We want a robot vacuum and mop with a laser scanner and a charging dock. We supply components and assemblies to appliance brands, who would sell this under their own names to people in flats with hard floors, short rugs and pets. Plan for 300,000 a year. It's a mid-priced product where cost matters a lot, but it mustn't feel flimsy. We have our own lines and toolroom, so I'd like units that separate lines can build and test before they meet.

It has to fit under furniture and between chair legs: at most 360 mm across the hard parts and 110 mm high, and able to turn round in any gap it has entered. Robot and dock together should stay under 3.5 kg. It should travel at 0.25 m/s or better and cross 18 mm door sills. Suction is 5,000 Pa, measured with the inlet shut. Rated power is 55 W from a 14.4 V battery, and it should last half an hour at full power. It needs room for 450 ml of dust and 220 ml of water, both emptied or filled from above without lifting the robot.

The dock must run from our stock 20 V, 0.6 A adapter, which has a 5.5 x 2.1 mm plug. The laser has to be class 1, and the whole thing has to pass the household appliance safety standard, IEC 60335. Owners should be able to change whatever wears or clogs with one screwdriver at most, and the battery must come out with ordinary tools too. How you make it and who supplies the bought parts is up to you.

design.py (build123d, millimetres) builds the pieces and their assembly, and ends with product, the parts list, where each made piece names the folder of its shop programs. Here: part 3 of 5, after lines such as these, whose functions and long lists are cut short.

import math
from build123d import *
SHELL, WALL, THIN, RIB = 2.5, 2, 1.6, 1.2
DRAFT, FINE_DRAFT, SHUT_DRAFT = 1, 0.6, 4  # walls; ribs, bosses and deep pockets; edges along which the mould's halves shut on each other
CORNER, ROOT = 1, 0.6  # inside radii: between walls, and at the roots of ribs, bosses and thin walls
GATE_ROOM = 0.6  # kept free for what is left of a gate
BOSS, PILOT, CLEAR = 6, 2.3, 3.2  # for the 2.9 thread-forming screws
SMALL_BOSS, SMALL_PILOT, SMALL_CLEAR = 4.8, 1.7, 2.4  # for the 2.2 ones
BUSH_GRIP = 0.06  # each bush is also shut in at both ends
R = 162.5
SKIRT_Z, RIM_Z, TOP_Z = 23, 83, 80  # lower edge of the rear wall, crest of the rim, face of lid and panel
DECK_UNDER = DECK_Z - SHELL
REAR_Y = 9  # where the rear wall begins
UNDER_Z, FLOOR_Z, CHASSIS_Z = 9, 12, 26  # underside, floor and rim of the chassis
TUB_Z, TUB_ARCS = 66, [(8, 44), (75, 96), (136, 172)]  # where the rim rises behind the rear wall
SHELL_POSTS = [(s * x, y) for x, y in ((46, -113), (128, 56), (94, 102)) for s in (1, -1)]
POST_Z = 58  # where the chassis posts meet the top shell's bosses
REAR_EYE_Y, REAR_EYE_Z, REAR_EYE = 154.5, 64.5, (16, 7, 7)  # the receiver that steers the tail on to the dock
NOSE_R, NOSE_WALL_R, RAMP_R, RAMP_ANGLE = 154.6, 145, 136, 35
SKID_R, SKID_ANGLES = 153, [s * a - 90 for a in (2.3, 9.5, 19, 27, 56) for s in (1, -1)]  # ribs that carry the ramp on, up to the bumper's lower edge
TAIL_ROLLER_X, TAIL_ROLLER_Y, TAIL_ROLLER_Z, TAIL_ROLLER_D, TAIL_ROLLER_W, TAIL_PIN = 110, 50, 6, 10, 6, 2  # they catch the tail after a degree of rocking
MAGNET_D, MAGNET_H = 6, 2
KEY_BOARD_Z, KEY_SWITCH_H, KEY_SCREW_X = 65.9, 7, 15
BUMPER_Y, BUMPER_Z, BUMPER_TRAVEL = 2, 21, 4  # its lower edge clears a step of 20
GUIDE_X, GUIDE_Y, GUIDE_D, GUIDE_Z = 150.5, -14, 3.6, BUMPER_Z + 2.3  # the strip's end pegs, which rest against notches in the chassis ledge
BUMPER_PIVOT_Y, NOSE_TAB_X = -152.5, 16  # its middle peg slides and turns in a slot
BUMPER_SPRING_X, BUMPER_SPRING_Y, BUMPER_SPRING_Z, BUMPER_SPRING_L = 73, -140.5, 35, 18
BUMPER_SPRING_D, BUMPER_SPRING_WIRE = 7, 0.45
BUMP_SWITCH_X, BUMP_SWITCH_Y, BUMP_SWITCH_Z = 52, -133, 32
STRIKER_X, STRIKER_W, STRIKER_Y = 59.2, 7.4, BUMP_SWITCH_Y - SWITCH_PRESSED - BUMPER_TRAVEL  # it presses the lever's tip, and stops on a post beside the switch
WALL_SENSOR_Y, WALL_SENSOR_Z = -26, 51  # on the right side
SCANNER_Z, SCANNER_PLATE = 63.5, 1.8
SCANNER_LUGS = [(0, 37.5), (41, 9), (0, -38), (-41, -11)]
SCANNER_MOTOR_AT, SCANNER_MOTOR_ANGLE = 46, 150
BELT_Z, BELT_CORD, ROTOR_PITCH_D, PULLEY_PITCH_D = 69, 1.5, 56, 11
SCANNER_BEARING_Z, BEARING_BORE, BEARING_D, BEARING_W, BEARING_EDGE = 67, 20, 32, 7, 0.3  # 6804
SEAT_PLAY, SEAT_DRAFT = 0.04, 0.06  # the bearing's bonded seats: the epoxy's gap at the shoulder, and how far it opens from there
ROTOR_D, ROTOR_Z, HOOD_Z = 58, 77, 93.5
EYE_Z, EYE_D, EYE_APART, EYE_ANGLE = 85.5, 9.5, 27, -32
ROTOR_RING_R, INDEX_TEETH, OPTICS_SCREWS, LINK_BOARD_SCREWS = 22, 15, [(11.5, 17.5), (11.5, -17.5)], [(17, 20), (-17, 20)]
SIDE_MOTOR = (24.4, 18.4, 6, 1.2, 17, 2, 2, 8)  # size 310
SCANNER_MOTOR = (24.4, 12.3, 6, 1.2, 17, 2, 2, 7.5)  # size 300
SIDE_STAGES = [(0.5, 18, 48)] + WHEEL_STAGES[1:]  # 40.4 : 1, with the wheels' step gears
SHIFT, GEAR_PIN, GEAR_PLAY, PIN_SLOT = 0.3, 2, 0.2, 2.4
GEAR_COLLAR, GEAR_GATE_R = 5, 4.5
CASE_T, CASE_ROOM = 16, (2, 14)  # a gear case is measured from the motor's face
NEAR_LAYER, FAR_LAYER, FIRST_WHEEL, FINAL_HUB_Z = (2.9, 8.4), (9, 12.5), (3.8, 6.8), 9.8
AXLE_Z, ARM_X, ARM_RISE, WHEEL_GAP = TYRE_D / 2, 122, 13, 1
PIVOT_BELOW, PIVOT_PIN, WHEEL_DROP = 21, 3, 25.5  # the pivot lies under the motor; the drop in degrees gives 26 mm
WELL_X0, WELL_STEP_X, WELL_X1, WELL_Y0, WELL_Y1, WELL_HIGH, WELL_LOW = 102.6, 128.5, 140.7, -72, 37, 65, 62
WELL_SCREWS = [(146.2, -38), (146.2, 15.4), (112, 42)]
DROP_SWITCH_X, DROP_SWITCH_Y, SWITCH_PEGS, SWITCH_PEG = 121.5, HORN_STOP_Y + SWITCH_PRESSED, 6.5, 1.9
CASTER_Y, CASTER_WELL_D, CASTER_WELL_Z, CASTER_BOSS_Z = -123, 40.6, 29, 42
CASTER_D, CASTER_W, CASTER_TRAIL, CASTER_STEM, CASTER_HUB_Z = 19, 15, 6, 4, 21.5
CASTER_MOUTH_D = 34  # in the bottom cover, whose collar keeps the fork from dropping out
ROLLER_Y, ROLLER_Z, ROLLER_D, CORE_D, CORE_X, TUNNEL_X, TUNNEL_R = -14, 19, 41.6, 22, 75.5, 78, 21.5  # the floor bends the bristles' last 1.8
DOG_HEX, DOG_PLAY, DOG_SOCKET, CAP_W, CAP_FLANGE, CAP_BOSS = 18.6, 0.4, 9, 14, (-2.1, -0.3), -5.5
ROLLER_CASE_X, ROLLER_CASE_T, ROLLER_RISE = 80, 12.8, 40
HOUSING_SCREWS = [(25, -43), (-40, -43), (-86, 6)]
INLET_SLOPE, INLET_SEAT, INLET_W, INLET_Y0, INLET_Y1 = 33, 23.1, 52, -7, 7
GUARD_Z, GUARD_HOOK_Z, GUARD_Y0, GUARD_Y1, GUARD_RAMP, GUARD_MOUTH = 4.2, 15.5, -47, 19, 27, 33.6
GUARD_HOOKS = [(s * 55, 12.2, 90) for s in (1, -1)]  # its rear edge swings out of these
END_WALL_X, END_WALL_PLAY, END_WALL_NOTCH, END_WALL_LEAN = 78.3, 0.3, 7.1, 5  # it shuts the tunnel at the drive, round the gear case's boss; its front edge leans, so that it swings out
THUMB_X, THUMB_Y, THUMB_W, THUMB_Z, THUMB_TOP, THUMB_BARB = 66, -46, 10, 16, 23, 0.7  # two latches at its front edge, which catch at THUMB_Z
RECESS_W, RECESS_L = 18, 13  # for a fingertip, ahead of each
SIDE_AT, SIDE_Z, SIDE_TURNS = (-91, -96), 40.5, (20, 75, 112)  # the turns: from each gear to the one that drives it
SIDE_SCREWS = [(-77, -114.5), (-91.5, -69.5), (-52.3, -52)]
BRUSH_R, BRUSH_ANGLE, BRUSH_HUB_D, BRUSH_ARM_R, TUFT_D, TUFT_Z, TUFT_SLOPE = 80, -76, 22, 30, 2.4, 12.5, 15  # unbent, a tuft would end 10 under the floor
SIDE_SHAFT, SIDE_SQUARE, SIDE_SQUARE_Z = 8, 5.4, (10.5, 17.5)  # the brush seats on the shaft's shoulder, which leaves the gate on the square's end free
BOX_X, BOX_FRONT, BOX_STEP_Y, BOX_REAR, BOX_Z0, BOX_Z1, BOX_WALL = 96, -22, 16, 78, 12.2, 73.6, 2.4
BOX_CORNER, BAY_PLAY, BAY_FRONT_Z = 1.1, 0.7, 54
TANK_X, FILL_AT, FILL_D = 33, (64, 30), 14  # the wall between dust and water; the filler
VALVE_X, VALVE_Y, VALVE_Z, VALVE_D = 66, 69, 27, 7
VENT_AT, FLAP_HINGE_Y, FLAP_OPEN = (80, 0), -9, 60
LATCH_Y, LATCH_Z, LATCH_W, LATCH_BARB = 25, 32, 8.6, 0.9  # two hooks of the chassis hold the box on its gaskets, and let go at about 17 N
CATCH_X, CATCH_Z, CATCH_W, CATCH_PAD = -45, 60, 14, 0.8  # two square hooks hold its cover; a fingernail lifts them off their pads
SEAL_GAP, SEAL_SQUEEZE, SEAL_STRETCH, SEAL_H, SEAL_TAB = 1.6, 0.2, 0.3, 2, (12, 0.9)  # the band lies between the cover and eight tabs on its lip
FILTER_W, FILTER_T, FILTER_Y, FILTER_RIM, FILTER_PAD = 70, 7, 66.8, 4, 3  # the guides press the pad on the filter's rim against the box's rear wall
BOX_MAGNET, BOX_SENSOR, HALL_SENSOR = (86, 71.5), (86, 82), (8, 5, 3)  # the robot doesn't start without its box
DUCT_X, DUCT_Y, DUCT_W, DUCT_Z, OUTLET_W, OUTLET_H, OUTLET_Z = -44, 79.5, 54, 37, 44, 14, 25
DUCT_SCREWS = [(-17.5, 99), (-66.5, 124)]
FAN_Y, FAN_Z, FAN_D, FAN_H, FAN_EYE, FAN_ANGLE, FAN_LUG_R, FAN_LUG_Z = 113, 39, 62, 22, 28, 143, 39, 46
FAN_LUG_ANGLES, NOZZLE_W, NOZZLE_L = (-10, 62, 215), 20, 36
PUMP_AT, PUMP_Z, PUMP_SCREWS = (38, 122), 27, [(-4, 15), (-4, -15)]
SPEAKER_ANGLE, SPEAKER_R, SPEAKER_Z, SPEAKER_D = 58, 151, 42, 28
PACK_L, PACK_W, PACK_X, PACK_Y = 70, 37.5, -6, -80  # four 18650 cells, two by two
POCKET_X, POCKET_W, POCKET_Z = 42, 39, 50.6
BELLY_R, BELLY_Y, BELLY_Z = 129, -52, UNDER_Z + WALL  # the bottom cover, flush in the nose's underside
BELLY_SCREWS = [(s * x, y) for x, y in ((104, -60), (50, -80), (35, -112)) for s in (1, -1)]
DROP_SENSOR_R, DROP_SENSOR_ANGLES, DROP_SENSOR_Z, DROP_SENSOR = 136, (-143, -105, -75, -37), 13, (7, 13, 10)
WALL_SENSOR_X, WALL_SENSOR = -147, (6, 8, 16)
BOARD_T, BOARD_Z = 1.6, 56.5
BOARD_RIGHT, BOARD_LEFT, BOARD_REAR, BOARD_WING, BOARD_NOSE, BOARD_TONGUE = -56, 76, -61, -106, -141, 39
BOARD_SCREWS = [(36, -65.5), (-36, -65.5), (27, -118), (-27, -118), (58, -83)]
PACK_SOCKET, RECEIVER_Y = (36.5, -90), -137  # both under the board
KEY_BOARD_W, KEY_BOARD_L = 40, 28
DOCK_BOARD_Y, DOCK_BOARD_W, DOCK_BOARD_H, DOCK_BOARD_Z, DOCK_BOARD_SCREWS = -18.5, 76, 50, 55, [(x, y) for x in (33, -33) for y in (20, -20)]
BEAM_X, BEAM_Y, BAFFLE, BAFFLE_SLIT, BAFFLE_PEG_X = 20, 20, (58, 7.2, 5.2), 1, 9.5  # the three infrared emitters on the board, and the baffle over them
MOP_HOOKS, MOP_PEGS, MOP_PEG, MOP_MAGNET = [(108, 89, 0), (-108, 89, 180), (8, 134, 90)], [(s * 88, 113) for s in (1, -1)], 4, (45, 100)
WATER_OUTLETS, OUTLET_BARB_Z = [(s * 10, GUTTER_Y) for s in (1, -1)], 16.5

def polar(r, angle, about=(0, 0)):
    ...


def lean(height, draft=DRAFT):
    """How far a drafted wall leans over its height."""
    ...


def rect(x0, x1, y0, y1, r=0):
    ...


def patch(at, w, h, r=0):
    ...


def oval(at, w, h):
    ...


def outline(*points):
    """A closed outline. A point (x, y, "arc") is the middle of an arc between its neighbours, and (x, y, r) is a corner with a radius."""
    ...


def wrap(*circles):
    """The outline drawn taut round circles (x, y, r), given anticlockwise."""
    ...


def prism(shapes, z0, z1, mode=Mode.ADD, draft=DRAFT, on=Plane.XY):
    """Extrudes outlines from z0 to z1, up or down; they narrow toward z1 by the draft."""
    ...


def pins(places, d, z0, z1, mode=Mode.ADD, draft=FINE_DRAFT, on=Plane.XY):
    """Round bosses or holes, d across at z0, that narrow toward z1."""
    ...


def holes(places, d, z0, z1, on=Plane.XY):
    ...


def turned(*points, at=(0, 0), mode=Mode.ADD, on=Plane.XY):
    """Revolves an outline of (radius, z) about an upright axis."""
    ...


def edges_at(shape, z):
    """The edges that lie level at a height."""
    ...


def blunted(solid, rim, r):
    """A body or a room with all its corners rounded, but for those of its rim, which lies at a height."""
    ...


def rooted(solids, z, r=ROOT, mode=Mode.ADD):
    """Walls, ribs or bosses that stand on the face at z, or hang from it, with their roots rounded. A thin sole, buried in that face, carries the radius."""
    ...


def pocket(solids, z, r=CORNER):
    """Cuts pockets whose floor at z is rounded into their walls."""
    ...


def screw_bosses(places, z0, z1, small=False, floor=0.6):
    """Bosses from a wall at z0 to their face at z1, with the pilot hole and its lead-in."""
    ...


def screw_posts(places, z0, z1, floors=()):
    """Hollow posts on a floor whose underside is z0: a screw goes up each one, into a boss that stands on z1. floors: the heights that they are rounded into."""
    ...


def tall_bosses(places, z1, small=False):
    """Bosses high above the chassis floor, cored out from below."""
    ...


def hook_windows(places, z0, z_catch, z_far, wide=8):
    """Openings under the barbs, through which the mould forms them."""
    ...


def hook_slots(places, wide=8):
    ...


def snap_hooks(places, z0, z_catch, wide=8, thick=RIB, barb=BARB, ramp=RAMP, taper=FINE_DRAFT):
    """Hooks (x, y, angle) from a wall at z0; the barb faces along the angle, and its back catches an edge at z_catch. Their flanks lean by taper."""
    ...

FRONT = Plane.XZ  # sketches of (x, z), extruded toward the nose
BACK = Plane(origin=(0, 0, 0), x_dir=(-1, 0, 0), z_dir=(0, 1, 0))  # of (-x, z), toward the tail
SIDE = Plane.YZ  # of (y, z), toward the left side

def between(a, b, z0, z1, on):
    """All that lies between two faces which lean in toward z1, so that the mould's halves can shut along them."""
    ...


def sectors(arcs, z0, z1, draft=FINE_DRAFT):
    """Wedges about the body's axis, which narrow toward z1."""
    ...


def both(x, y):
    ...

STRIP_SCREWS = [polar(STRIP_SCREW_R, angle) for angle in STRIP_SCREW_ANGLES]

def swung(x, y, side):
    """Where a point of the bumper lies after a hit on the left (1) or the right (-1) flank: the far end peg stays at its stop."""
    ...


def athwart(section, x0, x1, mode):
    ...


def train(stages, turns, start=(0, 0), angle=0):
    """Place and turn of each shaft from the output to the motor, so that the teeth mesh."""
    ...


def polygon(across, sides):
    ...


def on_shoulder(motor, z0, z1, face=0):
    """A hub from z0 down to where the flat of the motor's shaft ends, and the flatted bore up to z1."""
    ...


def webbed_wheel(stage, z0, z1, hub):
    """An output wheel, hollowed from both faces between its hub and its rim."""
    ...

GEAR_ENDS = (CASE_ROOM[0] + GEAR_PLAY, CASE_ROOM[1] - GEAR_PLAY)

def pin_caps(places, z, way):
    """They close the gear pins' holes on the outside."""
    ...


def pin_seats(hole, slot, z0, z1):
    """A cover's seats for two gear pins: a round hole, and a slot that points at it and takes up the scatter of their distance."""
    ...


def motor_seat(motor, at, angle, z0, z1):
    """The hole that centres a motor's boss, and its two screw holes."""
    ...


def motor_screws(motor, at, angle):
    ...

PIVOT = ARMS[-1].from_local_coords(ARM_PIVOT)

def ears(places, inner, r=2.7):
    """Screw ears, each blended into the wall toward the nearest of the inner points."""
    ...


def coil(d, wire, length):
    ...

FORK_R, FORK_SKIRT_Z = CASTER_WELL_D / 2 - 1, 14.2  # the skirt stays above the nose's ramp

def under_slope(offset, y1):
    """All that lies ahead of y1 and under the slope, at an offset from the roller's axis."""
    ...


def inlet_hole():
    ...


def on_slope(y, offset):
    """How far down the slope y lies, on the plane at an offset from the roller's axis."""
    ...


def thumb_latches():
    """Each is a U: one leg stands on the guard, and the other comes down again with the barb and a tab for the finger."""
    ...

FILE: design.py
def guard_end_wall(plate):
    """Its foot joins the guard's two ribs; above them it stands between the chassis's collars, up to the housing's end."""
    low, top, half = plate - 0.2, ROLLER_Z - END_WALL_PLAY, TUNNEL_R - END_WALL_PLAY
    foot, front, rear = TUNNEL_R + 1.35, lean(top - UNDER_Z, END_WALL_LEAN) - half, half - lean(top - UNDER_Z)
    shoulder = foot - lean(UNDER_Z - low, FINE_DRAFT)
    side = outline((-foot, low), (foot, low), (shoulder, UNDER_Z), (half, UNDER_Z), (rear, top), (END_WALL_NOTCH, top), (0, ROLLER_Z - END_WALL_NOTCH, "arc"),
                   (-END_WALL_NOTCH, top), (front, top), (-half, UNDER_Z), (-shoulder, UNDER_Z))
    wall = prism(Pos(ROLLER_Y, 0) * side, 0, R, Mode.PRIVATE, 0, SIDE)[0] & prism(patch((END_WALL_X, ROLLER_Y), THIN, R), low, ROLLER_Z, Mode.PRIVATE, FINE_DRAFT)[0]
    rooted(wall.solids(), plate, CORNER)


def make_roller_guard():
    plate = GUARD_Z + 1.7
    ramp = lambda lift: athwart([(GUARD_Y0 - 1, UNDER_Z + lift + lean(1, GUARD_RAMP)), (GUARD_Y0 + 12, UNDER_Z + lift - lean(12, GUARD_RAMP)), (R, 0), (R, 20), (GUARD_Y0 - 1, 20)], -R, R, Mode.PRIVATE)[0]
    with BuildPart() as guard:
        add(prism(rect(-97, 100, GUARD_Y0 + 0.8, GUARD_Y1, 7), UNDER_Z, GUARD_Z, Mode.PRIVATE, 35)[0] & ramp(0))
        room = prism(rect(-94.5, 97.5, GUARD_Y0 + 2.5, GUARD_Y1 - 2.5, 4.5), UNDER_Z, plate, Mode.PRIVATE, 35)[0]
        add(room.fillet(CORNER, edges_at(room, plate)) & ramp(1.9), mode=Mode.SUBTRACT)
        prism([patch((0, ROLLER_Y + s * (TUNNEL_R + 0.7)), 2 * TUNNEL_X, 1.3) for s in (1, -1)], plate - 0.2, UNDER_Z, draft=FINE_DRAFT)
        guard_end_wall(plate)
        prism([patch((x, ROLLER_Y), 1.4, 12) for x in (-ROLLER_CASE_X - 0.5, -ROLLER_CASE_X - 5)], plate - 0.2, ROLLER_Z - CAP_W / 2, draft=FINE_DRAFT)  # cradle for the end cap
        prism(patch((0, ROLLER_Y), 2 * CORE_X - 4, GUARD_MOUTH, 3), plate + 0.01, GUARD_Z, Mode.SUBTRACT, 0)
        prism(patch((-CORE_X - 0.5, ROLLER_Y), 6, 14, 1), plate + 0.01, GUARD_Z, Mode.SUBTRACT, 0)
        snap_hooks(GUARD_HOOKS, plate - 0.2, GUARD_HOOK_Z + 0.05, taper=SHUT_DRAFT)
        hook_windows(GUARD_HOOKS, plate - 0.2, GUARD_HOOK_Z + 0.05, GUARD_Z)
        prism([rect(x - RECESS_W / 2, x + RECESS_W / 2, GUARD_Y0 - 1, THUMB_Y + 4.2) for x in (THUMB_X, -THUMB_X)], GUARD_Z, UNDER_Z, Mode.SUBTRACT, 0)
        thumb_latches()
    return guard.part


LIP_SECTION, LIP_L = [(0, 0), (6, 0), (6, -1), (2.2, -1), (-0.6, -3.6), (-1.4, -3.1)], 144


def make_guard_lip():
    with BuildPart() as lip:
        prism(outline(*LIP_SECTION[::-1]), -LIP_L / 2, LIP_L / 2, draft=0, on=SIDE)
    return lip.part


# Side brush drive. It hangs from its motor's face at SIDE_Z, with the wheels' step gears turned over.
SIDE_TRAIN = train(SIDE_STAGES, SIDE_TURNS, SIDE_AT, BRUSH_ANGLE)
SIDE_MOTOR_AT, SIDE_PLATE_Z = SIDE_TRAIN[-1][0], SIDE_Z - CASE_T


def side_outline(inset=0):
    circles = [(*at, r - inset) for (at, _), r in zip(SIDE_TRAIN, (19.7, 18.4, 14.8, 13))]
    return wrap(*circles)


def make_side_gear_case():
    roof, rim = SIDE_Z - CASE_ROOM[0], SIDE_Z - CASE_ROOM[1]
    shafts = [at for at, _ in SIDE_TRAIN]
    with BuildPart() as case:
        prism([side_outline(), *ears(SIDE_SCREWS, shafts, 3.2)], rim, SIDE_Z, draft=FINE_DRAFT)
        pocket(prism(side_outline(THIN), rim, roof, Mode.PRIVATE, FINE_DRAFT), roof, ROOT)
        pins([SIDE_AT], 4, roof, roof - 3, draft=0)  # the output gear's upper journal
        pins(shafts[2:3], GEAR_COLLAR, roof, SIDE_Z - FIRST_WHEEL[0] + GEAR_PLAY)
        holes(shafts[1:3], GEAR_PIN - 0.02, SIDE_Z - FIRST_WHEEL[0], SIDE_Z)
        pin_caps(shafts[1:3], SIDE_Z, 1)
        pins(SIDE_SCREWS, CLEAR + 0.3, SIDE_Z, rim, Mode.SUBTRACT)
        motor_seat(SIDE_MOTOR, SIDE_MOTOR_AT, SIDE_TURNS[-1] + 90, roof, SIDE_Z)
    return case.part


def make_side_gear_plate():
    rim = SIDE_Z - CASE_ROOM[1]
    shafts = [at for at, _ in SIDE_TRAIN]
    with BuildPart() as plate:
        prism([side_outline(), *ears(SIDE_SCREWS, shafts, 3.2)], rim, SIDE_PLATE_Z)
        pins([SIDE_AT], 15.6, SIDE_PLATE_Z, rim - 8)
        holes([SIDE_AT], 12 - BUSH_GRIP, rim - 8, rim)
        pins(shafts[1:2], GEAR_COLLAR, rim, SIDE_Z - FAR_LAYER[1] - GEAR_PLAY)
        pin_seats(*shafts[1:3], SIDE_PLATE_Z, SIDE_Z - FAR_LAYER[1])
        pin_caps(shafts[1:3], SIDE_PLATE_Z, -1)
        pins(shafts[3:], 2.8, rim, SIDE_Z - SIDE_MOTOR[7] - 0.3)  # shuts the pinion in
        holes(SIDE_SCREWS, CLEAR, SIDE_PLATE_Z, rim)
    return plate.part


def make_side_output_gear():
    low, high = SIDE_SQUARE_Z
    with BuildPart() as gear:
        webbed_wheel(SIDE_STAGES[2], SIDE_Z - NEAR_LAYER[1], SIDE_Z - NEAR_LAYER[0], 10)
        pins([(0, 0)], 9.6, SIDE_Z - NEAR_LAYER[1], SIDE_Z - GEAR_ENDS[1])
        pins([(0, 0)], 9.6, SIDE_Z - NEAR_LAYER[0], SIDE_Z - GEAR_ENDS[0])
        pins([(0, 0)], SIDE_SHAFT - 0.12, SIDE_Z - GEAR_ENDS[1], high)
        prism(polygon(SIDE_SQUARE, 4), high, low + GATE_ROOM, draft=FINE_DRAFT)
        pins([(0, 0)], 4.25, SIDE_Z - GEAR_ENDS[0], high + 1.5, Mode.SUBTRACT)
        holes([(0, 0)], SMALL_PILOT, low, high)
    return gear.part


TUFT_AXIS = Plane((0, 0, TUFT_Z), (0, 1, 0), (math.cos(math.radians(TUFT_SLOPE)), 0, -math.sin(math.radians(TUFT_SLOPE))))
TUFT_ROOT, TUFT_HOLE, TUFT_TURNS, BRUSH_PARTING = BRUSH_ARM_R - 6, 2.3, (0, 180), 8.4


def side_brush_blank():
    """The hub and its two arms, before the holes for the tufts are drilled."""
    low, high = SIDE_SQUARE_Z
    r = BRUSH_HUB_D / 2
    arms = wrap((-BRUSH_ARM_R + 2.6, 0, 2.6), (0, 0, 4), (BRUSH_ARM_R - 2.6, 0, 2.6), (0, 0, 4))
    with BuildPart() as brush:
        turned((0, 6), (r - 2, 6), (r, BRUSH_PARTING), (r - 0.3, high - 3), (r - 1.8, high - 3), (r - 2.1, low), (5.7, low), (5.5, high), (0, high))
        under = outline((-BRUSH_ARM_R - 1, 1.8), (-r, 4.5), (r, 4.5), (BRUSH_ARM_R + 1, 1.8), (BRUSH_ARM_R + 1, high), (-BRUSH_ARM_R - 1, high))
        add(prism(arms, BRUSH_PARTING, 1, Mode.PRIVATE, 3)[0] & prism(under, -r, r, Mode.PRIVATE, 0, FRONT)[0])
        prism(polygon(SIDE_SQUARE, 4), high, low, Mode.SUBTRACT, FINE_DRAFT)
        pins([(0, 0)], 5, 3, low - THIN, Mode.SUBTRACT)
        holes([(0, 0)], SMALL_CLEAR, 3, low)
    return brush.part


def make_side_brush():
    with BuildPart() as brush:
        add(side_brush_blank())
        for turn in TUFT_TURNS:
            holes([(0, 0)], TUFT_HOLE, TUFT_ROOT, BRUSH_ARM_R + 3, TUFT_AXIS.rotated((0, 0, turn)))
    return brush.part


def make_tuft():
    root, mouth = [TUFT_AXIS.offset(along).origin for along in (TUFT_ROOT, BRUSH_ARM_R + 1.5)]
    bend = (mouth.Z - TUFT_D / 2) / (1 - math.cos(math.radians(TUFT_SLOPE)))
    with BuildPart() as tuft:
        with BuildLine(Plane.XZ):
            Line((root.X, root.Z), (mouth.X, mouth.Z))
            flat = JernArc((mouth.X, mouth.Z), polar(1, -TUFT_SLOPE), bend, TUFT_SLOPE) @ 1
            Line((flat.X, TUFT_D / 2), (BRUSH_R, TUFT_D / 2))
        with BuildSketch(TUFT_AXIS.offset(TUFT_ROOT)):
            Circle(TUFT_D / 2)
        sweep()
    return tuft.part


SCANNER_MOTOR_XY = polar(SCANNER_MOTOR_AT, SCANNER_MOTOR_ANGLE)
BARRIER, BARRIER_LEAD = (6.6, 4), polar(ROTOR_RING_R, 170)  # the light barrier's foot, and the hole for its lead
HOOD_SCREWS = [polar(ROTOR_RING_R, angle) for angle in (0, 120, 240)]
SCANNER_FLOOR, ROTOR_UNDER, LINK_D, LINK_H = SCANNER_Z + SCANNER_PLATE, ROTOR_Z - WALL, 16.4, 4.5


def make_scanner_base():
    seat = BEARING_BORE / 2 - SEAT_PLAY
    with BuildPart() as base:
        prism([wrap((0, 0, 32.4), (*SCANNER_MOTOR_XY, 13.5))] + [wrap((x, y, 3.6), (x * 0.6, y * 0.6, 7)) for x, y in SCANNER_LUGS], SCANNER_Z, SCANNER_FLOOR)
        prism(wrap((0, 0, 32), (*SCANNER_MOTOR_XY, 12.6)), SCANNER_FLOOR, DECK_UNDER - 0.3)
        pocket(prism(wrap((0, 0, 30.6), (*SCANNER_MOTOR_XY, 11.2)), DECK_UNDER, SCANNER_FLOOR, Mode.PRIVATE), SCANNER_FLOOR)
        top = SCANNER_BEARING_Z + BEARING_W
        turned((0, SCANNER_Z), (seat + 3, SCANNER_Z), (seat + 3, SCANNER_FLOOR), (seat + 1.3, SCANNER_FLOOR, CORNER), (seat + 1.2, SCANNER_BEARING_Z), (seat, SCANNER_BEARING_Z), (seat - SEAT_DRAFT, top - 1.6), (seat - 0.4, top),
               (LINK_D / 2 + 0.15, top), (LINK_D / 2, SCANNER_FLOOR, ROOT), (0, SCANNER_FLOOR))
        index = [Rot(0, 0, k * 360 / INDEX_TEETH) * patch((ROTOR_RING_R, 0), RIB, 4.6 if k else 2.4) for k in range(INDEX_TEETH)]  # the short one marks zero
        prism(index, SCANNER_FLOOR, SCANNER_FLOOR + 4.4, draft=FINE_DRAFT)
        pins(LINK_BOARD_SCREWS, SMALL_BOSS, SCANNER_Z, SCANNER_Z - 4)
        pins(LINK_BOARD_SCREWS, SMALL_PILOT + 0.05, SCANNER_Z - 4, SCANNER_FLOOR, Mode.SUBTRACT)
        holes([(0, 0)], 5, SCANNER_Z, SCANNER_FLOOR)
        holes(SCANNER_LUGS, SMALL_CLEAR, SCANNER_Z, SCANNER_FLOOR)
        motor_seat(SCANNER_MOTOR, SCANNER_MOTOR_XY, SCANNER_MOTOR_ANGLE + 90, SCANNER_Z, SCANNER_FLOOR)
    return base.part


def belt_groove(pitch_d, r):
    """From the lower flank's edge to the upper one's."""
    floor = pitch_d / 2 - BELT_CORD / 2
    return [(r, BELT_Z - 1.2), (floor, BELT_Z - 0.6), (floor, BELT_Z + 0.6), (r, BELT_Z + 1.2)]


def make_scanner_rotor():
    r, seat, low, top = ROTOR_D / 2, BEARING_D / 2 + SEAT_PLAY, BELT_Z - 2.3, SCANNER_BEARING_Z + BEARING_W
    with BuildPart() as rotor:
        turned((2.5, ROTOR_UNDER), (seat - 1.5, ROTOR_UNDER, ROOT), (seat - 1.4, top), (seat, top, BEARING_EDGE), (seat + SEAT_DRAFT, SCANNER_BEARING_Z + 1.6), (seat + 0.4, SCANNER_BEARING_Z), (seat + 1.7, SCANNER_BEARING_Z),
               (seat + 1.9, ROTOR_UNDER, CORNER), (r - 3.3, ROTOR_UNDER, CORNER), (r - 3.1, low), (r, low), *belt_groove(ROTOR_PITCH_D, r), (r - 0.1, ROTOR_Z), (2.5, ROTOR_Z))
        prism(patch((-ROTOR_RING_R, 0), BARRIER[0] + 0.2, BARRIER[1] + 0.2), ROTOR_UNDER - CORNER, ROTOR_UNDER, Mode.SUBTRACT)  # the light barrier's seat between the radii
        holes(HOOD_SCREWS + OPTICS_SCREWS, SMALL_CLEAR, ROTOR_UNDER, ROTOR_Z)
        holes([BARRIER_LEAD], 3.6, ROTOR_UNDER, ROTOR_Z)
    return rotor.part


def hood_eyes():
    return pins(both(EYE_APART / 2, EYE_Z), EYE_D + 0.5, ROTOR_D / 2 + 12, 18, Mode.PRIVATE, FINE_DRAFT, SIDE)


def make_scanner_hood():
    r = ROTOR_D / 2
    with BuildPart() as hood:
        turned((0, HOOD_Z), (r - 1.3, HOOD_Z), (r - 0.3, HOOD_Z - 1), (r, ROTOR_Z), (r - 1.5, ROTOR_Z), (r - 1.8, HOOD_Z - 1.5, CORNER), (0, HOOD_Z - 1.5))
        screw_bosses(HOOD_SCREWS, HOOD_Z - 1.5, ROTOR_Z, small=True, floor=0)
        add(hood_eyes(), mode=Mode.SUBTRACT)
    return hood.part


def make_scanner_pulley():
    r = PULLEY_PITCH_D / 2 + 1
    with BuildPart() as pulley:
        turned((0, BELT_Z - 2), (r, BELT_Z - 2), *belt_groove(PULLEY_PITCH_D, r), (r, BELT_Z + 2), (0, BELT_Z + 2))
        on_shoulder(SCANNER_MOTOR, BELT_Z - 2, BELT_Z + 2, SCANNER_Z)
    return pulley.part


def make_scanner_belt():
    path = wrap((0, 0, ROTOR_PITCH_D / 2), (*SCANNER_MOTOR_XY, PULLEY_PITCH_D / 2)).face().outer_wire()
    with BuildPart() as belt:
        with BuildSketch(Plane(path @ 0, z_dir=path % 0)):
            Circle(BELT_CORD / 2)
        sweep(path=path)
    return belt.part

FAN_SCREWS = [polar(FAN_LUG_R, angle, (DUCT_X, FAN_Y)) for angle in FAN_LUG_ANGLES]
PUMP_BOSSES = [(PUMP_AT[0] + x, PUMP_AT[1] + y) for x, y in PUMP_SCREWS]
DROP_SENSORS = [Location(polar(DROP_SENSOR_R, angle), angle) for angle in DROP_SENSOR_ANGLES]
SPEAKER = Rot(0, 0, SPEAKER_ANGLE)
TAIL_R = R - SHELL - 0.4
TAIL_ROLLERS, TAIL_CHEEK = both(TAIL_ROLLER_X, TAIL_ROLLER_Y), 2.6
LATCHES = [(s * (BOX_X - lean(BOX_Z1 - LATCH_Z, FINE_DRAFT) + 0.2), LATCH_Y, 90 + s * 90) for s in (1, -1)]


def pivot_holes():
    """A push-out hole, the slip fit in each arm's two lugs, and a wider hole through the rim. The wheel well's wall shuts the pin in."""
    steps = [(1.6, ARM_X - 6.5), (PIVOT_PIN + 0.06, ARM_X - 4.1), (PIVOT_PIN + 0.5, WELL_X1 - 0.6)]
    return [Solid.fuse(*[pins([(PIVOT.Y, PIVOT.Z)], d, s * x, s * (R + 20), Mode.PRIVATE, 0, SIDE)[0] for d, x in steps]) for s in (1, -1)]


def tail_pin_holes():
    """The press fit in each tail roller's two cheeks, and the way to it under the chassis."""
    reach = TAIL_ROLLER_W / 2 + 0.2 + TAIL_CHEEK + 0.2
    steps = [(TAIL_PIN - 0.06, TAIL_ROLLER_X - reach), (4, TAIL_ROLLER_X + reach)]
    return [Solid.fuse(*[pins([(TAIL_ROLLER_Y, TAIL_ROLLER_Z)], d, s * x, s * (R + 20), Mode.PRIVATE, 0, SIDE)[0] for d, x in steps]) for s in (1, -1)]


def ramp_z(r):
    """The height of the nose's ramp and skids at a radius."""
    return UNDER_Z + lean(r - RAMP_R, RAMP_ANGLE)


def thumb_recesses(y1):
    return [rect(x - RECESS_W / 2, x + RECESS_W / 2, THUMB_Y - RECESS_L, y1, 2) for x in (THUMB_X, -THUMB_X)]


def chassis_shape(inset, top):
    """Its outside, or the room in it: the nose half steps in for the bumper, and the tail half runs out to the rear wall."""
    z, slant, rim, r = UNDER_Z + inset, 0.4 * inset, NOSE_R - min(inset, WALL), inset / 2
    nose = turned((0, z), (RAMP_R - slant, z), (NOSE_WALL_R - 0.2 - inset, ramp_z(NOSE_WALL_R - 0.2) + slant, r), (NOSE_WALL_R - inset, GUIDE_Z + inset, 0 if inset else CORNER), (rim, GUIDE_Z + inset), (rim + lean(top - GUIDE_Z), top), (0, top), mode=Mode.PRIVATE)[0]
    tail = turned((0, z), (146 - slant, z, r), (TAIL_R - inset, SKIRT_Z + slant, r), (TAIL_R - inset + lean(top - SKIRT_Z, FINE_DRAFT), top), (0, top), mode=Mode.PRIVATE)[0]
    behind = outline((REAR_Y + inset + 0.6, 0), (R + 9, 0), (R + 9, top), (REAR_Y + inset + 0.6 - lean(top, FINE_DRAFT), top))
    return nose + (tail & prism(behind, -R - 9, R + 9, Mode.PRIVATE, 0, SIDE)[0])


def belly(inset):
    """The bottom cover's outline."""
    with BuildSketch() as sketch:
        Circle(BELLY_R - inset)
        add(rect(-R, R, -R, BELLY_Y - inset), mode=Mode.INTERSECT)
        fillet(sketch.vertices(), 5 - inset)
    return sketch.sketch


def make_chassis():
    sides, floor, hump = (1, -1), FLOOR_Z - 0.5, BELLY_Z + 3
    sensor_w, sensor_l, _ = DROP_SENSOR
    with BuildPart() as chassis:
        pins([(0, 0)], 2 * R + 10, UNDER_Z - 1, CHASSIS_Z, draft=0)
        add(chassis_shape(FLOOR_Z - UNDER_Z, CHASSIS_Z + 1), mode=Mode.SUBTRACT)
        prism(side_outline(-0.4), CHASSIS_Z + 1, SIDE_PLATE_Z, Mode.SUBTRACT, FINE_DRAFT)  # the side brush's gear case lies in the ledge
        # ribs in the tail, and humps over the bottom cover, the battery, the caster and the side brush
        ribs = [rect(x - 0.9, x + 0.9, y, R) for x, y in ((-118, 64), (-84, 82), (-2, 94), (24, 82), (78, 82), (118, 64))] + [rect(x0, x1, y - 0.9, y + 0.9) for x0, x1, y in ((-R, -101, 74), (101, R, 74), (-2, R, 143))]
        feet = prism([patch((s * (BOX_X + 1.8), 54), SHELL, 44) for s in sides], floor, SKIRT_Z, Mode.PRIVATE, FINE_DRAFT)  # of the bay's sides
        rooted(prism(ribs, floor, FLOOR_Z + 5, Mode.PRIVATE) + feet, FLOOR_Z)
        prism(belly(-4.6), floor, hump, draft=20)
        rooted(prism(patch((0, PACK_Y), 2 * POCKET_X + 2 * SHELL, POCKET_W + 2 * SHELL, 4.5), floor, POCKET_Z + WALL, Mode.PRIVATE, FINE_DRAFT), hump, CORNER)
        pins([(0, CASTER_Y)], CASTER_WELL_D + 2 * SHELL, floor, CASTER_WELL_Z + SHELL)
        pins([(0, CASTER_Y)], 8.4, CASTER_WELL_Z, CASTER_BOSS_Z)
        pins([SIDE_AT], BRUSH_HUB_D + 10.4, floor, SIDE_SQUARE_Z[1] + 3, draft=8)
        # collars round the wheels, the roller and the sensors
        for s in sides:
            rooted(prism([rect(s * (WELL_X0 - 2.2), s * (WELL_STEP_X + 2), -WELL_Y1 - 2.2, WELL_Y1 + 2.2, 4), rect(s * (ARM_X - 2.4), s * (WELL_X1 + 2.7), -56.5, 27, 3)], floor, CHASSIS_Z, Mode.PRIVATE, FINE_DRAFT), FLOOR_Z)
            lugs = prism(rect(s * (ARM_X - 5.6), s * (WELL_X1 - 0.8), PIVOT.Y - 6, PIVOT.Y + 6), floor, PIVOT.Z + 3.1, Mode.PRIVATE, FINE_DRAFT)[0]  # for the pivot
            add(lugs & between(PIVOT.Y - 4.6, PIVOT.Y + 4.6, floor, PIVOT.Z + 4, SIDE))
        collar = prism(rect(-ROLLER_CASE_X - 10, ROLLER_CASE_X, ROLLER_Y - TUNNEL_R - 2, ROLLER_Y + TUNNEL_R + 2), floor, ROLLER_Z, Mode.PRIVATE, FINE_DRAFT)[0] & between(-R, ROLLER_CASE_X - 1.6, floor, ROLLER_Z + 1, FRONT)
        rooted([collar] + prism(rect(-INLET_W / 2 - 6, INLET_W / 2 + 6, ROLLER_Y, 11.9, 4), floor, ROLLER_Z, Mode.PRIVATE, FINE_DRAFT), FLOOR_Z)
        prism([at * patch((0, 0), sensor_w + 3.2, sensor_l + 3.2, 1.5) for at in DROP_SENSORS], floor, DROP_SENSOR_Z + 7)
        prism(patch((WALL_SENSOR_X, WALL_SENSOR_Y), WALL_SENSOR[0] + 3, WALL_SENSOR[1] + 3.2, 1.6), GUIDE_Z + 1, WALL_SENSOR_Z - 4, draft=FINE_DRAFT)
        pins([(VALVE_X, VALVE_Y)], 11, floor, FLOOR_Z + 4)
        prism([patch(at, HALL_SENSOR[0] + 3, HALL_SENSOR[1] + 3, 1) for at in (BOX_SENSOR, MOP_MAGNET)], floor, FLOOR_Z + 1.5)
        prism([patch(at, TAIL_ROLLER_W + 4, TAIL_ROLLER_D + 3, 1.5) for at in TAIL_ROLLERS], floor, FLOOR_Z + 1.5)
        prism([rect(x - RECESS_W / 2 - WALL, x + RECESS_W / 2 + WALL, THUMB_Y - RECESS_L - WALL, THUMB_Y + 2) for x in (THUMB_X, -THUMB_X)], floor, THUMB_Z)
        # seats for the bumper's springs and switches, its stops, and the speaker's seat
        for s in sides:
            x, y = s * BUMPER_SPRING_X, BUMPER_SPRING_Y + BUMPER_SPRING_L - lean(BUMPER_SPRING_Z - floor, FINE_DRAFT) + 0.04
            prism([rect(x - 5.4, x + 5.4, y, y + 2)] + [rect(x + t * 3.45, x + t * 5.4, y - 7, y + 1) for t in sides], floor, BUMPER_SPRING_Z + 4.5, draft=FINE_DRAFT)
            prism(rect(x - 0.8, x + 0.8, y - 7, y + 1), floor, BUMPER_SPRING_Z - BUMPER_SPRING_D / 2 - 0.1, draft=FINE_DRAFT)
            prism([patch((s * BUMP_SWITCH_X, BUMP_SWITCH_Y), 10, 2.8), patch((s * BUMP_SWITCH_X, BUMP_SWITCH_Y - 1.5), 1.6, 7)], floor, BUMP_SWITCH_Z, draft=FINE_DRAFT)
            pins([(s * BUMP_SWITCH_X + t * SWITCH_PEGS / 2, BUMP_SWITCH_Y) for t in sides], SWITCH_PEG, BUMP_SWITCH_Z - 0.2, BUMP_SWITCH_Z + 5, draft=0)
            x, y = STRIKER_X + STRIKER_W / 2, STRIKER_Y + BUMPER_TRAVEL - lean(BUMP_SWITCH_Z + 1 - floor, FINE_DRAFT)
            prism(rect(s * (x - 2.8), s * (x + 0.2), y, y + 9), floor, BUMP_SWITCH_Z + 5.5, draft=FINE_DRAFT)
        prism(SPEAKER * rect(SPEAKER_R, SPEAKER_R + 2.4, -SPEAKER_D / 2 - 1, SPEAKER_D / 2 + 1), floor, SPEAKER_Z + 7, draft=FINE_DRAFT)
        prism(outline((-12, SPEAKER_Z - 0.3), (0, SPEAKER_Z - 12, "arc"), (12, SPEAKER_Z - 0.3), (12.3, SPEAKER_Z + 8), (-12.3, SPEAKER_Z + 8)), SPEAKER_R - 1, SPEAKER_R + 3, Mode.SUBTRACT, 0, SIDE.rotated((0, 0, SPEAKER_ANGLE)))
        # latches for the box, catches for the guard's and the mop's hooks, water outlets, and bosses
        snap_hooks(LATCHES, FLOOR_Z - 0.2, LATCH_Z, LATCH_W, WALL, LATCH_BARB, taper=SHUT_DRAFT)
        hook_windows(LATCHES, FLOOR_Z - 0.2, LATCH_Z, UNDER_Z, LATCH_W)
        prism([Location((x, y), angle) * rect(-0.7, 2, -5.8, 5.8) for x, y, angle in GUARD_HOOKS + MOP_HOOKS], floor, GUARD_HOOK_Z, draft=SHUT_DRAFT)
        pins(WATER_OUTLETS, 3.2, floor, OUTLET_BARB_Z)
        screw_bosses([(s * x, y) for x, y in WELL_SCREWS for s in sides], floor, CHASSIS_Z, floor=-1.5)
        screw_bosses(HOUSING_SCREWS, FLOOR_Z, ROLLER_Z, floor=1)
        screw_bosses(PUMP_BOSSES, FLOOR_Z, PUMP_Z, small=True)
        screw_bosses(SIDE_SCREWS, FLOOR_Z, SIDE_PLATE_Z)
        screw_bosses(BOARD_SCREWS[:2], POCKET_Z + WALL, BOARD_Z, small=True, floor=1.6)
        pins(BELLY_SCREWS, 8.6, floor, hump + 1)
        pins(BELLY_SCREWS, SMALL_BOSS, hump + 1, BELLY_Z + 8.8)
        tall_bosses(BOARD_SCREWS[2:], BOARD_Z, small=True)
        tall_bosses(FAN_SCREWS, FAN_LUG_Z)
        screw_posts(SHELL_POSTS, UNDER_Z, POST_Z, [hump if y < BELLY_Y else FLOOR_Z for _, y in SHELL_POSTS])
        add(chassis_shape(0, POST_Z + 1), mode=Mode.INTERSECT)
        tub = turned((TAIL_R - 2.75, CHASSIS_Z), (TAIL_R - 0.1, CHASSIS_Z), (TAIL_R - 0.55, TUB_Z), (TAIL_R - 2.35, TUB_Z), mode=Mode.PRIVATE)[0]
        add([tub & wedge for wedge in sectors(TUB_ARCS, CHASSIS_Z, TUB_Z)])
        # two ribs and a notch in the rim carry the rear receiver
        shelf = REAR_EYE_Z - REAR_EYE[2] / 2
        add([rib & chassis_shape(1.5, TUB_Z) for rib in prism([rect(x - 1.2, x + 1.2, REAR_EYE_Y - 4, R) for x in (5, -5)], floor, shelf, Mode.PRIVATE, FINE_DRAFT)])
        prism(patch((0, REAR_EYE_Y), REAR_EYE[0] + 0.4, 20), TUB_Z, shelf, Mode.SUBTRACT)
        # skids that lift the nose over a step, bosses under the ledge, and the tail rollers' cheeks, which are runners too
        root = NOSE_WALL_R - 0.8
        skid = outline((SKID_R, GUIDE_Z + 0.2), (root, GUIDE_Z + 0.2), (root, ramp_z(root) + 0.2), (SKID_R - 0.1, ramp_z(SKID_R)))
        skid = prism(skid, -3, 3, Mode.PRIVATE, 0, FRONT)[0] & prism(patch((root, 0), 30, 2.6), GUIDE_Z + 1, UNDER_Z, Mode.PRIVATE, FINE_DRAFT)[0]
        add([Rot(0, 0, angle) * skid for angle in SKID_ANGLES])
        pins(both(*WELL_SCREWS[0]), BOSS - 0.6, GUIDE_Z + 0.2, GUIDE_Z - 5.3)
        holes(both(*WELL_SCREWS[0]), PILOT - 0.1, GUIDE_Z + 0.5, GUIDE_Z - 5.3)
        sole, gap = TAIL_ROLLER_Z - 3.6, TAIL_ROLLER_W / 2 + 0.2
        runner = outline(*[(TAIL_ROLLER_Y + y, z) for y, z in ((-12.3, UNDER_Z + 0.2), (-1, sole), (2, sole), (9, UNDER_Z + 0.2))])
        cheeks = prism([rect(x + s * gap, x + s * (gap + TAIL_CHEEK), y - 20, y + 20) for x, y in TAIL_ROLLERS for s in sides], UNDER_Z + 0.5, 0, Mode.PRIVATE, FINE_DRAFT)
        add([cheek & prism(runner, -R, R, Mode.PRIVATE, 0, SIDE)[0] for cheek in cheeks])
        # pockets from below
        prism(belly(0), UNDER_Z, BELLY_Z, Mode.SUBTRACT, 0)
        pocket(prism(patch((0, PACK_Y), 2 * POCKET_X, POCKET_W, 2), BELLY_Z, POCKET_Z, Mode.PRIVATE, FINE_DRAFT), POCKET_Z)
        prism(patch((PACK_X + PACK_L / 2 + 1.1, PACK_Y), 1.8, 12), POCKET_Z + 0.2, POCKET_Z - 16, draft=FINE_DRAFT)
        pins(BOARD_SCREWS[:2], 4, POCKET_Z, POCKET_Z - 1, draft=10)  # they keep the screws' tips from the cells
        holes(BELLY_SCREWS, 7.2, BELLY_Z, BELLY_Z + THIN)
        holes(BELLY_SCREWS, SMALL_PILOT, BELLY_Z, BELLY_Z + 7.6)
        pocket(pins([(0, CASTER_Y)], CASTER_WELL_D, UNDER_Z, CASTER_WELL_Z, Mode.PRIVATE), CASTER_WELL_Z)
        pocket(pins([SIDE_AT], BRUSH_HUB_D + 5.4, UNDER_Z, SIDE_SQUARE_Z[1] + 1, Mode.PRIVATE, 8), SIDE_SQUARE_Z[1] + 1)
        prism([patch(at, TAIL_ROLLER_W + 0.3, TAIL_ROLLER_D - 0.6) for at in TAIL_ROLLERS], UNDER_Z, TAIL_ROLLER_Z + TAIL_ROLLER_D / 2 + 0.5, Mode.SUBTRACT)
        prism(thumb_recesses(THUMB_Y + 6.3), UNDER_Z, THUMB_Z - WALL, Mode.SUBTRACT)
        # openings
        for s in sides:
            *room, fork = prism([rect(s * (WELL_X0 - 0.2), s * WELL_STEP_X, -WELL_Y1, WELL_Y1, 2), rect(s * (ARM_X - 0.45), s * WELL_X1, -54.5, 25, 1),
                                 rect(s * (ARM_X - 0.45), s * (ARM_X + CASE_ROOM[1] + 0.45), PIVOT.Y - 8, -50)], UNDER_Z, PIVOT.Z + 4, Mode.PRIVATE, FINE_DRAFT)
            ends = prism(rect(s * (WELL_X1 - 1), s * (WELL_X1 + 2.8), -42, -28), UNDER_Z, GUIDE_Z, Mode.PRIVATE, FINE_DRAFT)  # the nose's wall ends square at the wheel's opening
            add(room + ends + [fork & between(PIVOT.Y - 6.6, 0, UNDER_Z, PIVOT.Z + 4, SIDE)], mode=Mode.SUBTRACT)
        prism([rect(-ROLLER_CASE_X - 8, ROLLER_CASE_X + 1, ROLLER_Y - TUNNEL_R, ROLLER_Y + 16), rect(HOUSING_SCREWS[2][0] + BOSS / 2 + 0.4, ROLLER_CASE_X + 16, ROLLER_Y - TUNNEL_R, ROLLER_Y + TUNNEL_R),
               rect(-INLET_W / 2 - 4.2, INLET_W / 2 + 4.2, ROLLER_Y, 10, 2.4), rect(ROLLER_CASE_X - 0.7, ROLLER_CASE_X + 16, -41, ROLLER_Y)], UNDER_Z, ROLLER_Z + 1, Mode.SUBTRACT, FINE_DRAFT)
        prism(hook_slots(GUARD_HOOKS + MOP_HOOKS), UNDER_Z, GUARD_HOOK_Z + 0.1, Mode.SUBTRACT, FINE_DRAFT)
        prism([at * patch((0, 0), sensor_w + 0.3, sensor_l + 0.3) for at in DROP_SENSORS], DROP_SENSOR_Z + 7, DROP_SENSOR_Z, Mode.SUBTRACT, FINE_DRAFT)
        prism([at * patch((0, 0), sensor_w - 2, sensor_l - 2) for at in DROP_SENSORS], UNDER_Z, DROP_SENSOR_Z, Mode.SUBTRACT)
        prism(patch((WALL_SENSOR_X, WALL_SENSOR_Y), WALL_SENSOR[0] + 0.2, WALL_SENSOR[1] + 0.2), WALL_SENSOR_Z - 4, WALL_SENSOR_Z - 8, Mode.SUBTRACT, FINE_DRAFT)
        prism(patch((WALL_SENSOR_X, WALL_SENSOR_Y), WALL_SENSOR[0] - 1.2, WALL_SENSOR[1] - 1.2), WALL_SENSOR_Z - 8, GUIDE_Z + WALL, Mode.SUBTRACT, FINE_DRAFT)
        prism([rect(x - RECESS_W / 2 + 1, x + RECESS_W / 2 - 1, THUMB_Y, THUMB_Y + 6) for x in (THUMB_X, -THUMB_X)], THUMB_Z - WALL, THUMB_Z + 1, Mode.SUBTRACT, 0)
        prism([patch(at, HALL_SENSOR[0] + 0.2, HALL_SENSOR[1] + 0.2) for at in (BOX_SENSOR, MOP_MAGNET)], FLOOR_Z, FLOOR_Z + 2, Mode.SUBTRACT, 0)
        holes(MOP_PEGS, MOP_PEG + 0.1, UNDER_Z, FLOOR_Z)
        pins(MOP_PEGS, MOP_PEG + 1.1, UNDER_Z, UNDER_Z + 0.6, Mode.SUBTRACT, 45)
        # in the ledge: room for the strip's screw wells, the notches that its end pegs rest in, and the slot for its middle peg
        room = [wrap(*[(x, y, 4), (x, y + BUMPER_TRAVEL, 4), (*swung(x, y, math.copysign(1, x)), 4)][::1 if x > 0 else -1]) if abs(x) > R / 2
                else oval((x, y + BUMPER_TRAVEL / 2), 8, 8 + BUMPER_TRAVEL) for x, y in STRIP_SCREWS]
        inner, rear = swung(GUIDE_X, GUIDE_Y, 1)
        room += [rect(s * (inner - GUIDE_D / 2 - 0.3), s * R, GUIDE_Y - GUIDE_D / 2, rear + GUIDE_D / 2 + 0.3, 1) for s in sides]
        room += [oval((0, BUMPER_PIVOT_Y), GUIDE_D + 0.4, GUIDE_D + 2 * BUMPER_TRAVEL + 0.6)]
        prism(room, GUIDE_Z, CHASSIS_Z + 1, Mode.SUBTRACT, 0)
        holes([(VALVE_X, VALVE_Y)], 8.1, FLOOR_Z, FLOOR_Z + 4)
        holes([(0, CASTER_Y)], CASTER_STEM + 0.2, CASTER_WELL_Z, CASTER_BOSS_Z)
        holes([SIDE_AT], 16.2, SIDE_SQUARE_Z[1], SIDE_PLATE_Z)
        prism(patch(PACK_SOCKET, 7.5, 16.5, 1), POCKET_Z, BOARD_Z, Mode.SUBTRACT)
        holes(WATER_OUTLETS, 1.2, UNDER_Z, OUTLET_BARB_Z)
        holes(DUCT_SCREWS, SMALL_CLEAR, UNDER_Z, FLOOR_Z)
        add(pivot_holes() + tail_pin_holes(), mode=Mode.SUBTRACT)
    return chassis.part


def make_bottom_cover():
    with BuildPart() as cover:
        prism(belly(0.25), UNDER_Z, BELLY_Z, draft=0)
        split(bisect_by=BACK.offset(BELLY_Y - GATE_ROOM), keep=Keep.BOTTOM)  # its rear edge carries the gate
        # the collar under the caster's fork
        low, high = BELLY_Z - 0.2, FORK_SKIRT_Z - 0.3
        add(prism(belly(1), low, high, Mode.PRIVATE, 0)[0] & pins([(0, CASTER_Y)], CASTER_MOUTH_D + 2 * THIN, low, high, Mode.PRIVATE)[0])
        holes([(0, CASTER_Y)], CASTER_MOUTH_D, UNDER_Z, FORK_SKIRT_Z)
        holes([SIDE_AT], BRUSH_HUB_D + 5.4, UNDER_Z, BELLY_Z)
        prism(thumb_recesses(THUMB_Y), UNDER_Z, BELLY_Z, Mode.SUBTRACT, 0)
        pins(BELLY_SCREWS, 7, BELLY_Z, BELLY_Z + THIN, draft=0)
        holes(BELLY_SCREWS, 4.6, UNDER_Z, BELLY_Z)
        holes(BELLY_SCREWS, SMALL_CLEAR, UNDER_Z, BELLY_Z + THIN)
    return cover.part


# Dust and water box
WHOLE, DUST, WATER = (-BOX_X, BOX_X), (-BOX_X, TANK_X + BOX_WALL / 2), (TANK_X - BOX_WALL / 2, BOX_X)


def box_plan(inset, span):
    return rect(span[0] + inset, span[1] - inset, BOX_FRONT + inset, BOX_REAR - inset, max(4.2 - inset, 0.8))


def box_body(inset, span):
    """The box's outside, or a room in it, with all corners under the rim rounded. It rests on the inlet's gasket in front, and steps up over the water connector."""
    step = prism(rect(VALVE_X - 7 - inset, VALVE_X + 7 + inset, VALVE_Y - 7 - inset, BOX_REAR + 9, 3 + inset), BOX_Z0 - 1, VALVE_Z + inset, Mode.PRIVATE)
    body = (prism(box_plan(inset, span), BOX_Z1, BOX_Z0 + inset, Mode.PRIVATE, FINE_DRAFT)[0] - under_slope(INLET_SEAT + 2 + inset, BOX_STEP_Y + inset) - step).solid()
    return blunted(body, BOX_Z1, BOX_CORNER)


def air_outlet():
    return patch((-DUCT_X, OUTLET_Z), OUTLET_W, OUTLET_H, 2)


def box_outlet():
    return prism(air_outlet(), BOX_REAR - BOX_WALL - 1.1, BOX_REAR + 9, Mode.PRIVATE, 0, BACK)


def latch_pockets():
    return [prism(patch((LATCH_Y, LATCH_Z + 2.1), LATCH_W + 2.4, 4.2), s * (BOX_X + 9), s * (BOX_X - 1.6), Mode.PRIVATE, 0, SIDE) for s in (1, -1)]


def make_box():
    front, wall = FILTER_Y + 0.5, BOX_REAR - BOX_WALL - lean(BOX_Z1 - BOX_Z0, FINE_DRAFT) + 0.02
    plan = [(-4, front - 2.5), (2, front - 2.5), (2, wall, ROOT), (4, wall), (4, BOX_REAR), (-4, BOX_REAR), (-4, wall), (-0.5, wall, ROOT), (-0.5, front), (-4, front)]
    guides = [outline(*[(DUCT_X + s * (FILTER_W / 2 + x), *rest) for x, *rest in plan[::s]]) for s in (1, -1)]
    with BuildPart() as room:
        add([box_body(BOX_WALL, DUST), box_body(BOX_WALL, WATER)])
        prism(guides, BOX_Z0, BOX_Z1 - 3.1, Mode.SUBTRACT, FINE_DRAFT)  # the filter's guides, up to the cover's lip
        pins([BOX_MAGNET], MAGNET_D + 3.6, BOX_Z0, BOX_Z0 + MAGNET_H + WALL, Mode.SUBTRACT)
    with BuildPart() as box:
        add(box_body(0, WHOLE))
        prism([patch((CATCH_X, y), CATCH_W, 2 * CATCH_PAD) for y in (BOX_FRONT, BOX_REAR)], BOX_Z1, CATCH_Z, draft=FINE_DRAFT)
        prism(outline((BOX_REAR - 2.2, BOX_Z0), (BOX_REAR, BOX_Z0), (BOX_REAR, BOX_Z0 + 2.5)), -R, R, Mode.SUBTRACT, 0, SIDE)  # leads it past the duct's gasket
        add(room.part, mode=Mode.SUBTRACT)
        inlet_hole()
        holes([BOX_MAGNET], MAGNET_D + 0.1, BOX_Z0, BOX_Z0 + MAGNET_H)
        holes([(VALVE_X, VALVE_Y)], VALVE_D - 0.4, VALVE_Z - 1, VALVE_Z + BOX_WALL + 1)
        add(sum(latch_pockets(), box_outlet()), mode=Mode.SUBTRACT)
    return box.part


def box_top(span, room, play):
    """A flat top with a lip that drops inside the walls."""
    prism(box_plan(0, span), BOX_Z1, BOX_Z1 + BOX_WALL)
    prism(box_plan(BOX_WALL + play, room), BOX_Z1, BOX_Z1 - 3, draft=0)
    prism(box_plan(BOX_WALL + play + THIN, room), BOX_Z1 - 3, BOX_Z1, Mode.SUBTRACT)


def make_tank_lid():
    with BuildPart() as lid:
        box_top((TANK_X + 0.1, BOX_X), WATER, 0.1)
        pins([FILL_AT], FILL_D + 3, BOX_Z1, BOX_Z1 - 1.5)
        pins([FILL_AT], FILL_D, BOX_Z1 + BOX_WALL, BOX_Z1 - 1.5, Mode.SUBTRACT)
        holes([VENT_AT], 1.3, BOX_Z1, BOX_Z1 + BOX_WALL)
    return lid.part


FINGER_WELLS = [(-25, 15), (-25, 45)]
CATCHES = [(CATCH_X, y + s * (CATCH_PAD + 0.06), -s * 90) for y, s in ((BOX_REAR, 1), (BOX_FRONT, -1))]
LIP_INSET, SEAL_TAB_Z = BOX_WALL + SEAL_GAP, BOX_Z1 - SEAL_H - 0.1
SEAL_TABS = ([Location((x, y), angle) for x in (-75, 0) for y, angle in ((BOX_REAR - LIP_INSET, 90), (BOX_FRONT + LIP_INSET, -90))]
             + [Location((x, y), angle) for y in (3, 53) for x, angle in ((DUST[1] - LIP_INSET, 0), (DUST[0] + LIP_INSET, 180))])
FLAP_SEAT = INLET_SEAT + 2 + BOX_WALL
FLAP_HINGE = on_slope(FLAP_HINGE_Y, FLAP_SEAT)


def make_box_cover():
    """Its lip also holds the filter down."""
    with BuildPart() as cover:
        box_top((-BOX_X, TANK_X - 0.1), DUST, SEAL_GAP)
        prism([oval(at, 33, 17) for at in FINGER_WELLS], BOX_Z1, BOX_Z1 - 9, draft=4)
        prism([oval(at, 30.2, 14.2) for at in FINGER_WELLS], BOX_Z1 + BOX_WALL, BOX_Z1 - 7.5, Mode.SUBTRACT, 4)
        prism([patch((x, y), CATCH_W + 6, 4.2, 1) for x, y, _ in CATCHES], BOX_Z1, BOX_Z1 + BOX_WALL)
        snap_hooks(CATCHES, BOX_Z1 + 0.2, CATCH_Z, CATCH_W, THIN, CATCH_PAD - 0.1, ramp=0, taper=SHUT_DRAFT)
        hook_windows(CATCHES, BOX_Z1 + 0.2, CATCH_Z, BOX_Z1 + BOX_WALL, CATCH_W)
        # tabs under the seal, and the windows that the mould forms them through; these lie outside the sealed room
        wide, proud = SEAL_TAB
        prism([at * rect(-0.3, proud, -wide / 2, wide / 2) for at in SEAL_TABS], BOX_Z1 - 3, SEAL_TAB_Z, draft=0)
        prism([at * rect(-0.2, proud + 0.3, -wide / 2 - 0.4, wide / 2 + 0.4) for at in SEAL_TABS], BOX_Z1 + BOX_WALL, BOX_Z1, Mode.SUBTRACT)
    return cover.part


def make_cover_seal():
    """A band with a fin, drawn as moulded: it is stretched round the cover's lip, and the box's wall takes a quarter of its width."""
    low = BOX_Z1 - SEAL_H - 0.05
    with BuildPart() as seal:
        prism(box_plan(BOX_WALL - SEAL_SQUEEZE, DUST), low, low + 0.7, draft=0)
        prism(box_plan(BOX_WALL + 0.7, DUST), low, low + SEAL_H, draft=0)
        prism(box_plan(LIP_INSET + SEAL_STRETCH, DUST), low, low + SEAL_H, Mode.SUBTRACT, 0)
    return seal.part


def make_inlet_flap():
    """It lies on the inlet inside the box, glued along its upper edge. The air lifts it; shut, it keeps the dust in."""
    with BuildPart() as flap:
        prism(rect(-INLET_W / 2 - 2, INLET_W / 2 + 2, FLAP_HINGE - 7, on_slope(INLET_Y1, FLAP_SEAT) + 2, 3), 0, 0.5, draft=0)
    return flap.part


def make_fill_plug():
    top, r = BOX_Z1 + BOX_WALL, FILL_D / 2
    with BuildPart() as plug:
        turned((0, top + 1.4), (r + 2, top + 1.4), (r + 2, top), (r + 0.3, top), (r + 0.3, top - 3.5), (r - 0.5, top - 4.5), (r - 1.8, top - 4.5), (r - 2, top), (0, top))
        prism(rect(r, r + 9, -3, 3, 2), top, top + 1.4, draft=0)  # pull tab
    return plug.part


# Air duct and gaskets
def duct_outline(inset):
    x, y = DUCT_W / 2 - 3, DUCT_Y - lean(OUTLET_Z - FLOOR_Z, FINE_DRAFT) + 3
    return wrap((DUCT_X - x, y, 3 - inset), (DUCT_X + x, y, 3 - inset), (DUCT_X, FAN_Y, 21 - inset))


def duct_mouth():
    return prism(air_outlet(), DUCT_Y - 9, DUCT_Y + 2.2, Mode.PRIVATE, 0, BACK)


def make_fan_duct():
    with BuildPart() as duct:
        prism(duct_outline(0), FLOOR_Z, DUCT_Z, draft=FINE_DRAFT)
        prism(ears(DUCT_SCREWS, [(DUCT_X, FAN_Y - 5)], 2.4), FLOOR_Z, FLOOR_Z + 8.6, draft=FINE_DRAFT)
        pocket(prism(duct_outline(THIN), FLOOR_Z, DUCT_Z - THIN, Mode.PRIVATE, FINE_DRAFT), DUCT_Z - THIN, THIN / 2)
        holes(DUCT_SCREWS, SMALL_PILOT, FLOOR_Z, FLOOR_Z + 7.2)
        holes([(DUCT_X, FAN_Y)], FAN_EYE, DUCT_Z - THIN, DUCT_Z)
        add(duct_mouth(), mode=Mode.SUBTRACT)
    return duct.part


def make_duct_gasket():
    with BuildPart() as gasket:
        prism(patch((0, 0), OUTLET_W + 7, OUTLET_H + 8, 3), 0, 3, draft=0)
        prism(patch((0, 0), OUTLET_W, OUTLET_H, 2), 0, 3, Mode.SUBTRACT, 0)
    return gasket.part


def make_fan_gasket():
    return coil(FAN_EYE + 12, 6, 3)


def make_exhaust_foam():
    with BuildPart() as foam:
        prism(patch((0, 0), NOZZLE_W, FAN_H, 1), 0, 5, draft=0)
    return foam.part


# Circuit boards
def make_main_board():
    with BuildPart() as board:
        prism([rect(BOARD_RIGHT, BOARD_LEFT, BOARD_WING, BOARD_REAR), rect(-BOARD_TONGUE, BOARD_TONGUE, BOARD_NOSE, BOARD_WING)], 0, BOARD_T, draft=0)
        fillet(board.edges().filter_by(Axis.Z), 1)
        holes(BOARD_SCREWS, SMALL_CLEAR, 0, BOARD_T)
    return board.part


def plain_board(w, h, screws):
    with BuildPart() as board:
        prism(patch((0, 0), w, h, 1), 0, BOARD_T, draft=0)
        holes(screws, SMALL_CLEAR, 0, BOARD_T)
    return board.part


def make_key_board():
    return plain_board(KEY_BOARD_W, KEY_BOARD_L, both(KEY_SCREW_X, 0))


def make_dock_board():
    return plain_board(DOCK_BOARD_W, DOCK_BOARD_H, DOCK_BOARD_SCREWS + both(BAFFLE_PEG_X, BEAM_Y))


# Bought parts, to their catalogue sizes
def screw(d, length, head, high, point):
    """A pan head screw with a cross recess."""
    with BuildPart() as part:
        turned((0, -length), (point[0] / 2, -length), (d / 2, point[1] - length), (d / 2, 0), (head / 2, 0), (head / 2, 0.55 * high), (head / 3, high), (0, high))
        prism([patch((0, 0), 0.5 * head, 0.12 * head), patch((0, 0), 0.12 * head, 0.5 * head)], high, 0.45 * high, Mode.SUBTRACT, 0)
    return part.part


def tapping(d, length):
    return screw(d, length, round(1.9 * d, 1), round(0.83 * d, 2), (0.2 * d, 0.8 * d))


def dowel(d, length):
    with BuildPart() as pin:
        pins([(0, 0)], d, 0, length, draft=0)
        chamfer(pin.edges().filter_by(GeomType.CIRCLE), d / 10)
    return pin.part


def bush(bore, d, length):
    with BuildPart() as part:
        add(coil(d, (d - bore) / 2, length))
        chamfer(part.edges().filter_by(GeomType.CIRCLE), 0.3)
    return part.part


def motor_can(motor):
    """Its face lies on z = 0 and its shaft points to +z; the screws lie along x."""
    d, length, boss, high, _, thread, shaft, _ = motor
    with BuildPart() as can:
        turned((0, high), (boss / 2, high), (boss / 2, 0), (d / 2 - 0.9, 0), (*polar(0.9, 45, (d / 2 - 0.9, -0.9)), "arc"), (d / 2, -0.9), (d / 2, 2.5 - length), (d / 2 - 0.5, 2.5 - length), (d / 2 - 0.5, -length), (0, -length))
        prism([patch(at, 0.4, 2.4) for at in both(d / 3, 0)], -length, -length - 2, draft=0)  # terminals
        holes([(0, 0)], shaft + 0.04, -length, high)
        holes(motor_screws(motor, (0, 0), 0), thread, -4, 0)
    return can.part
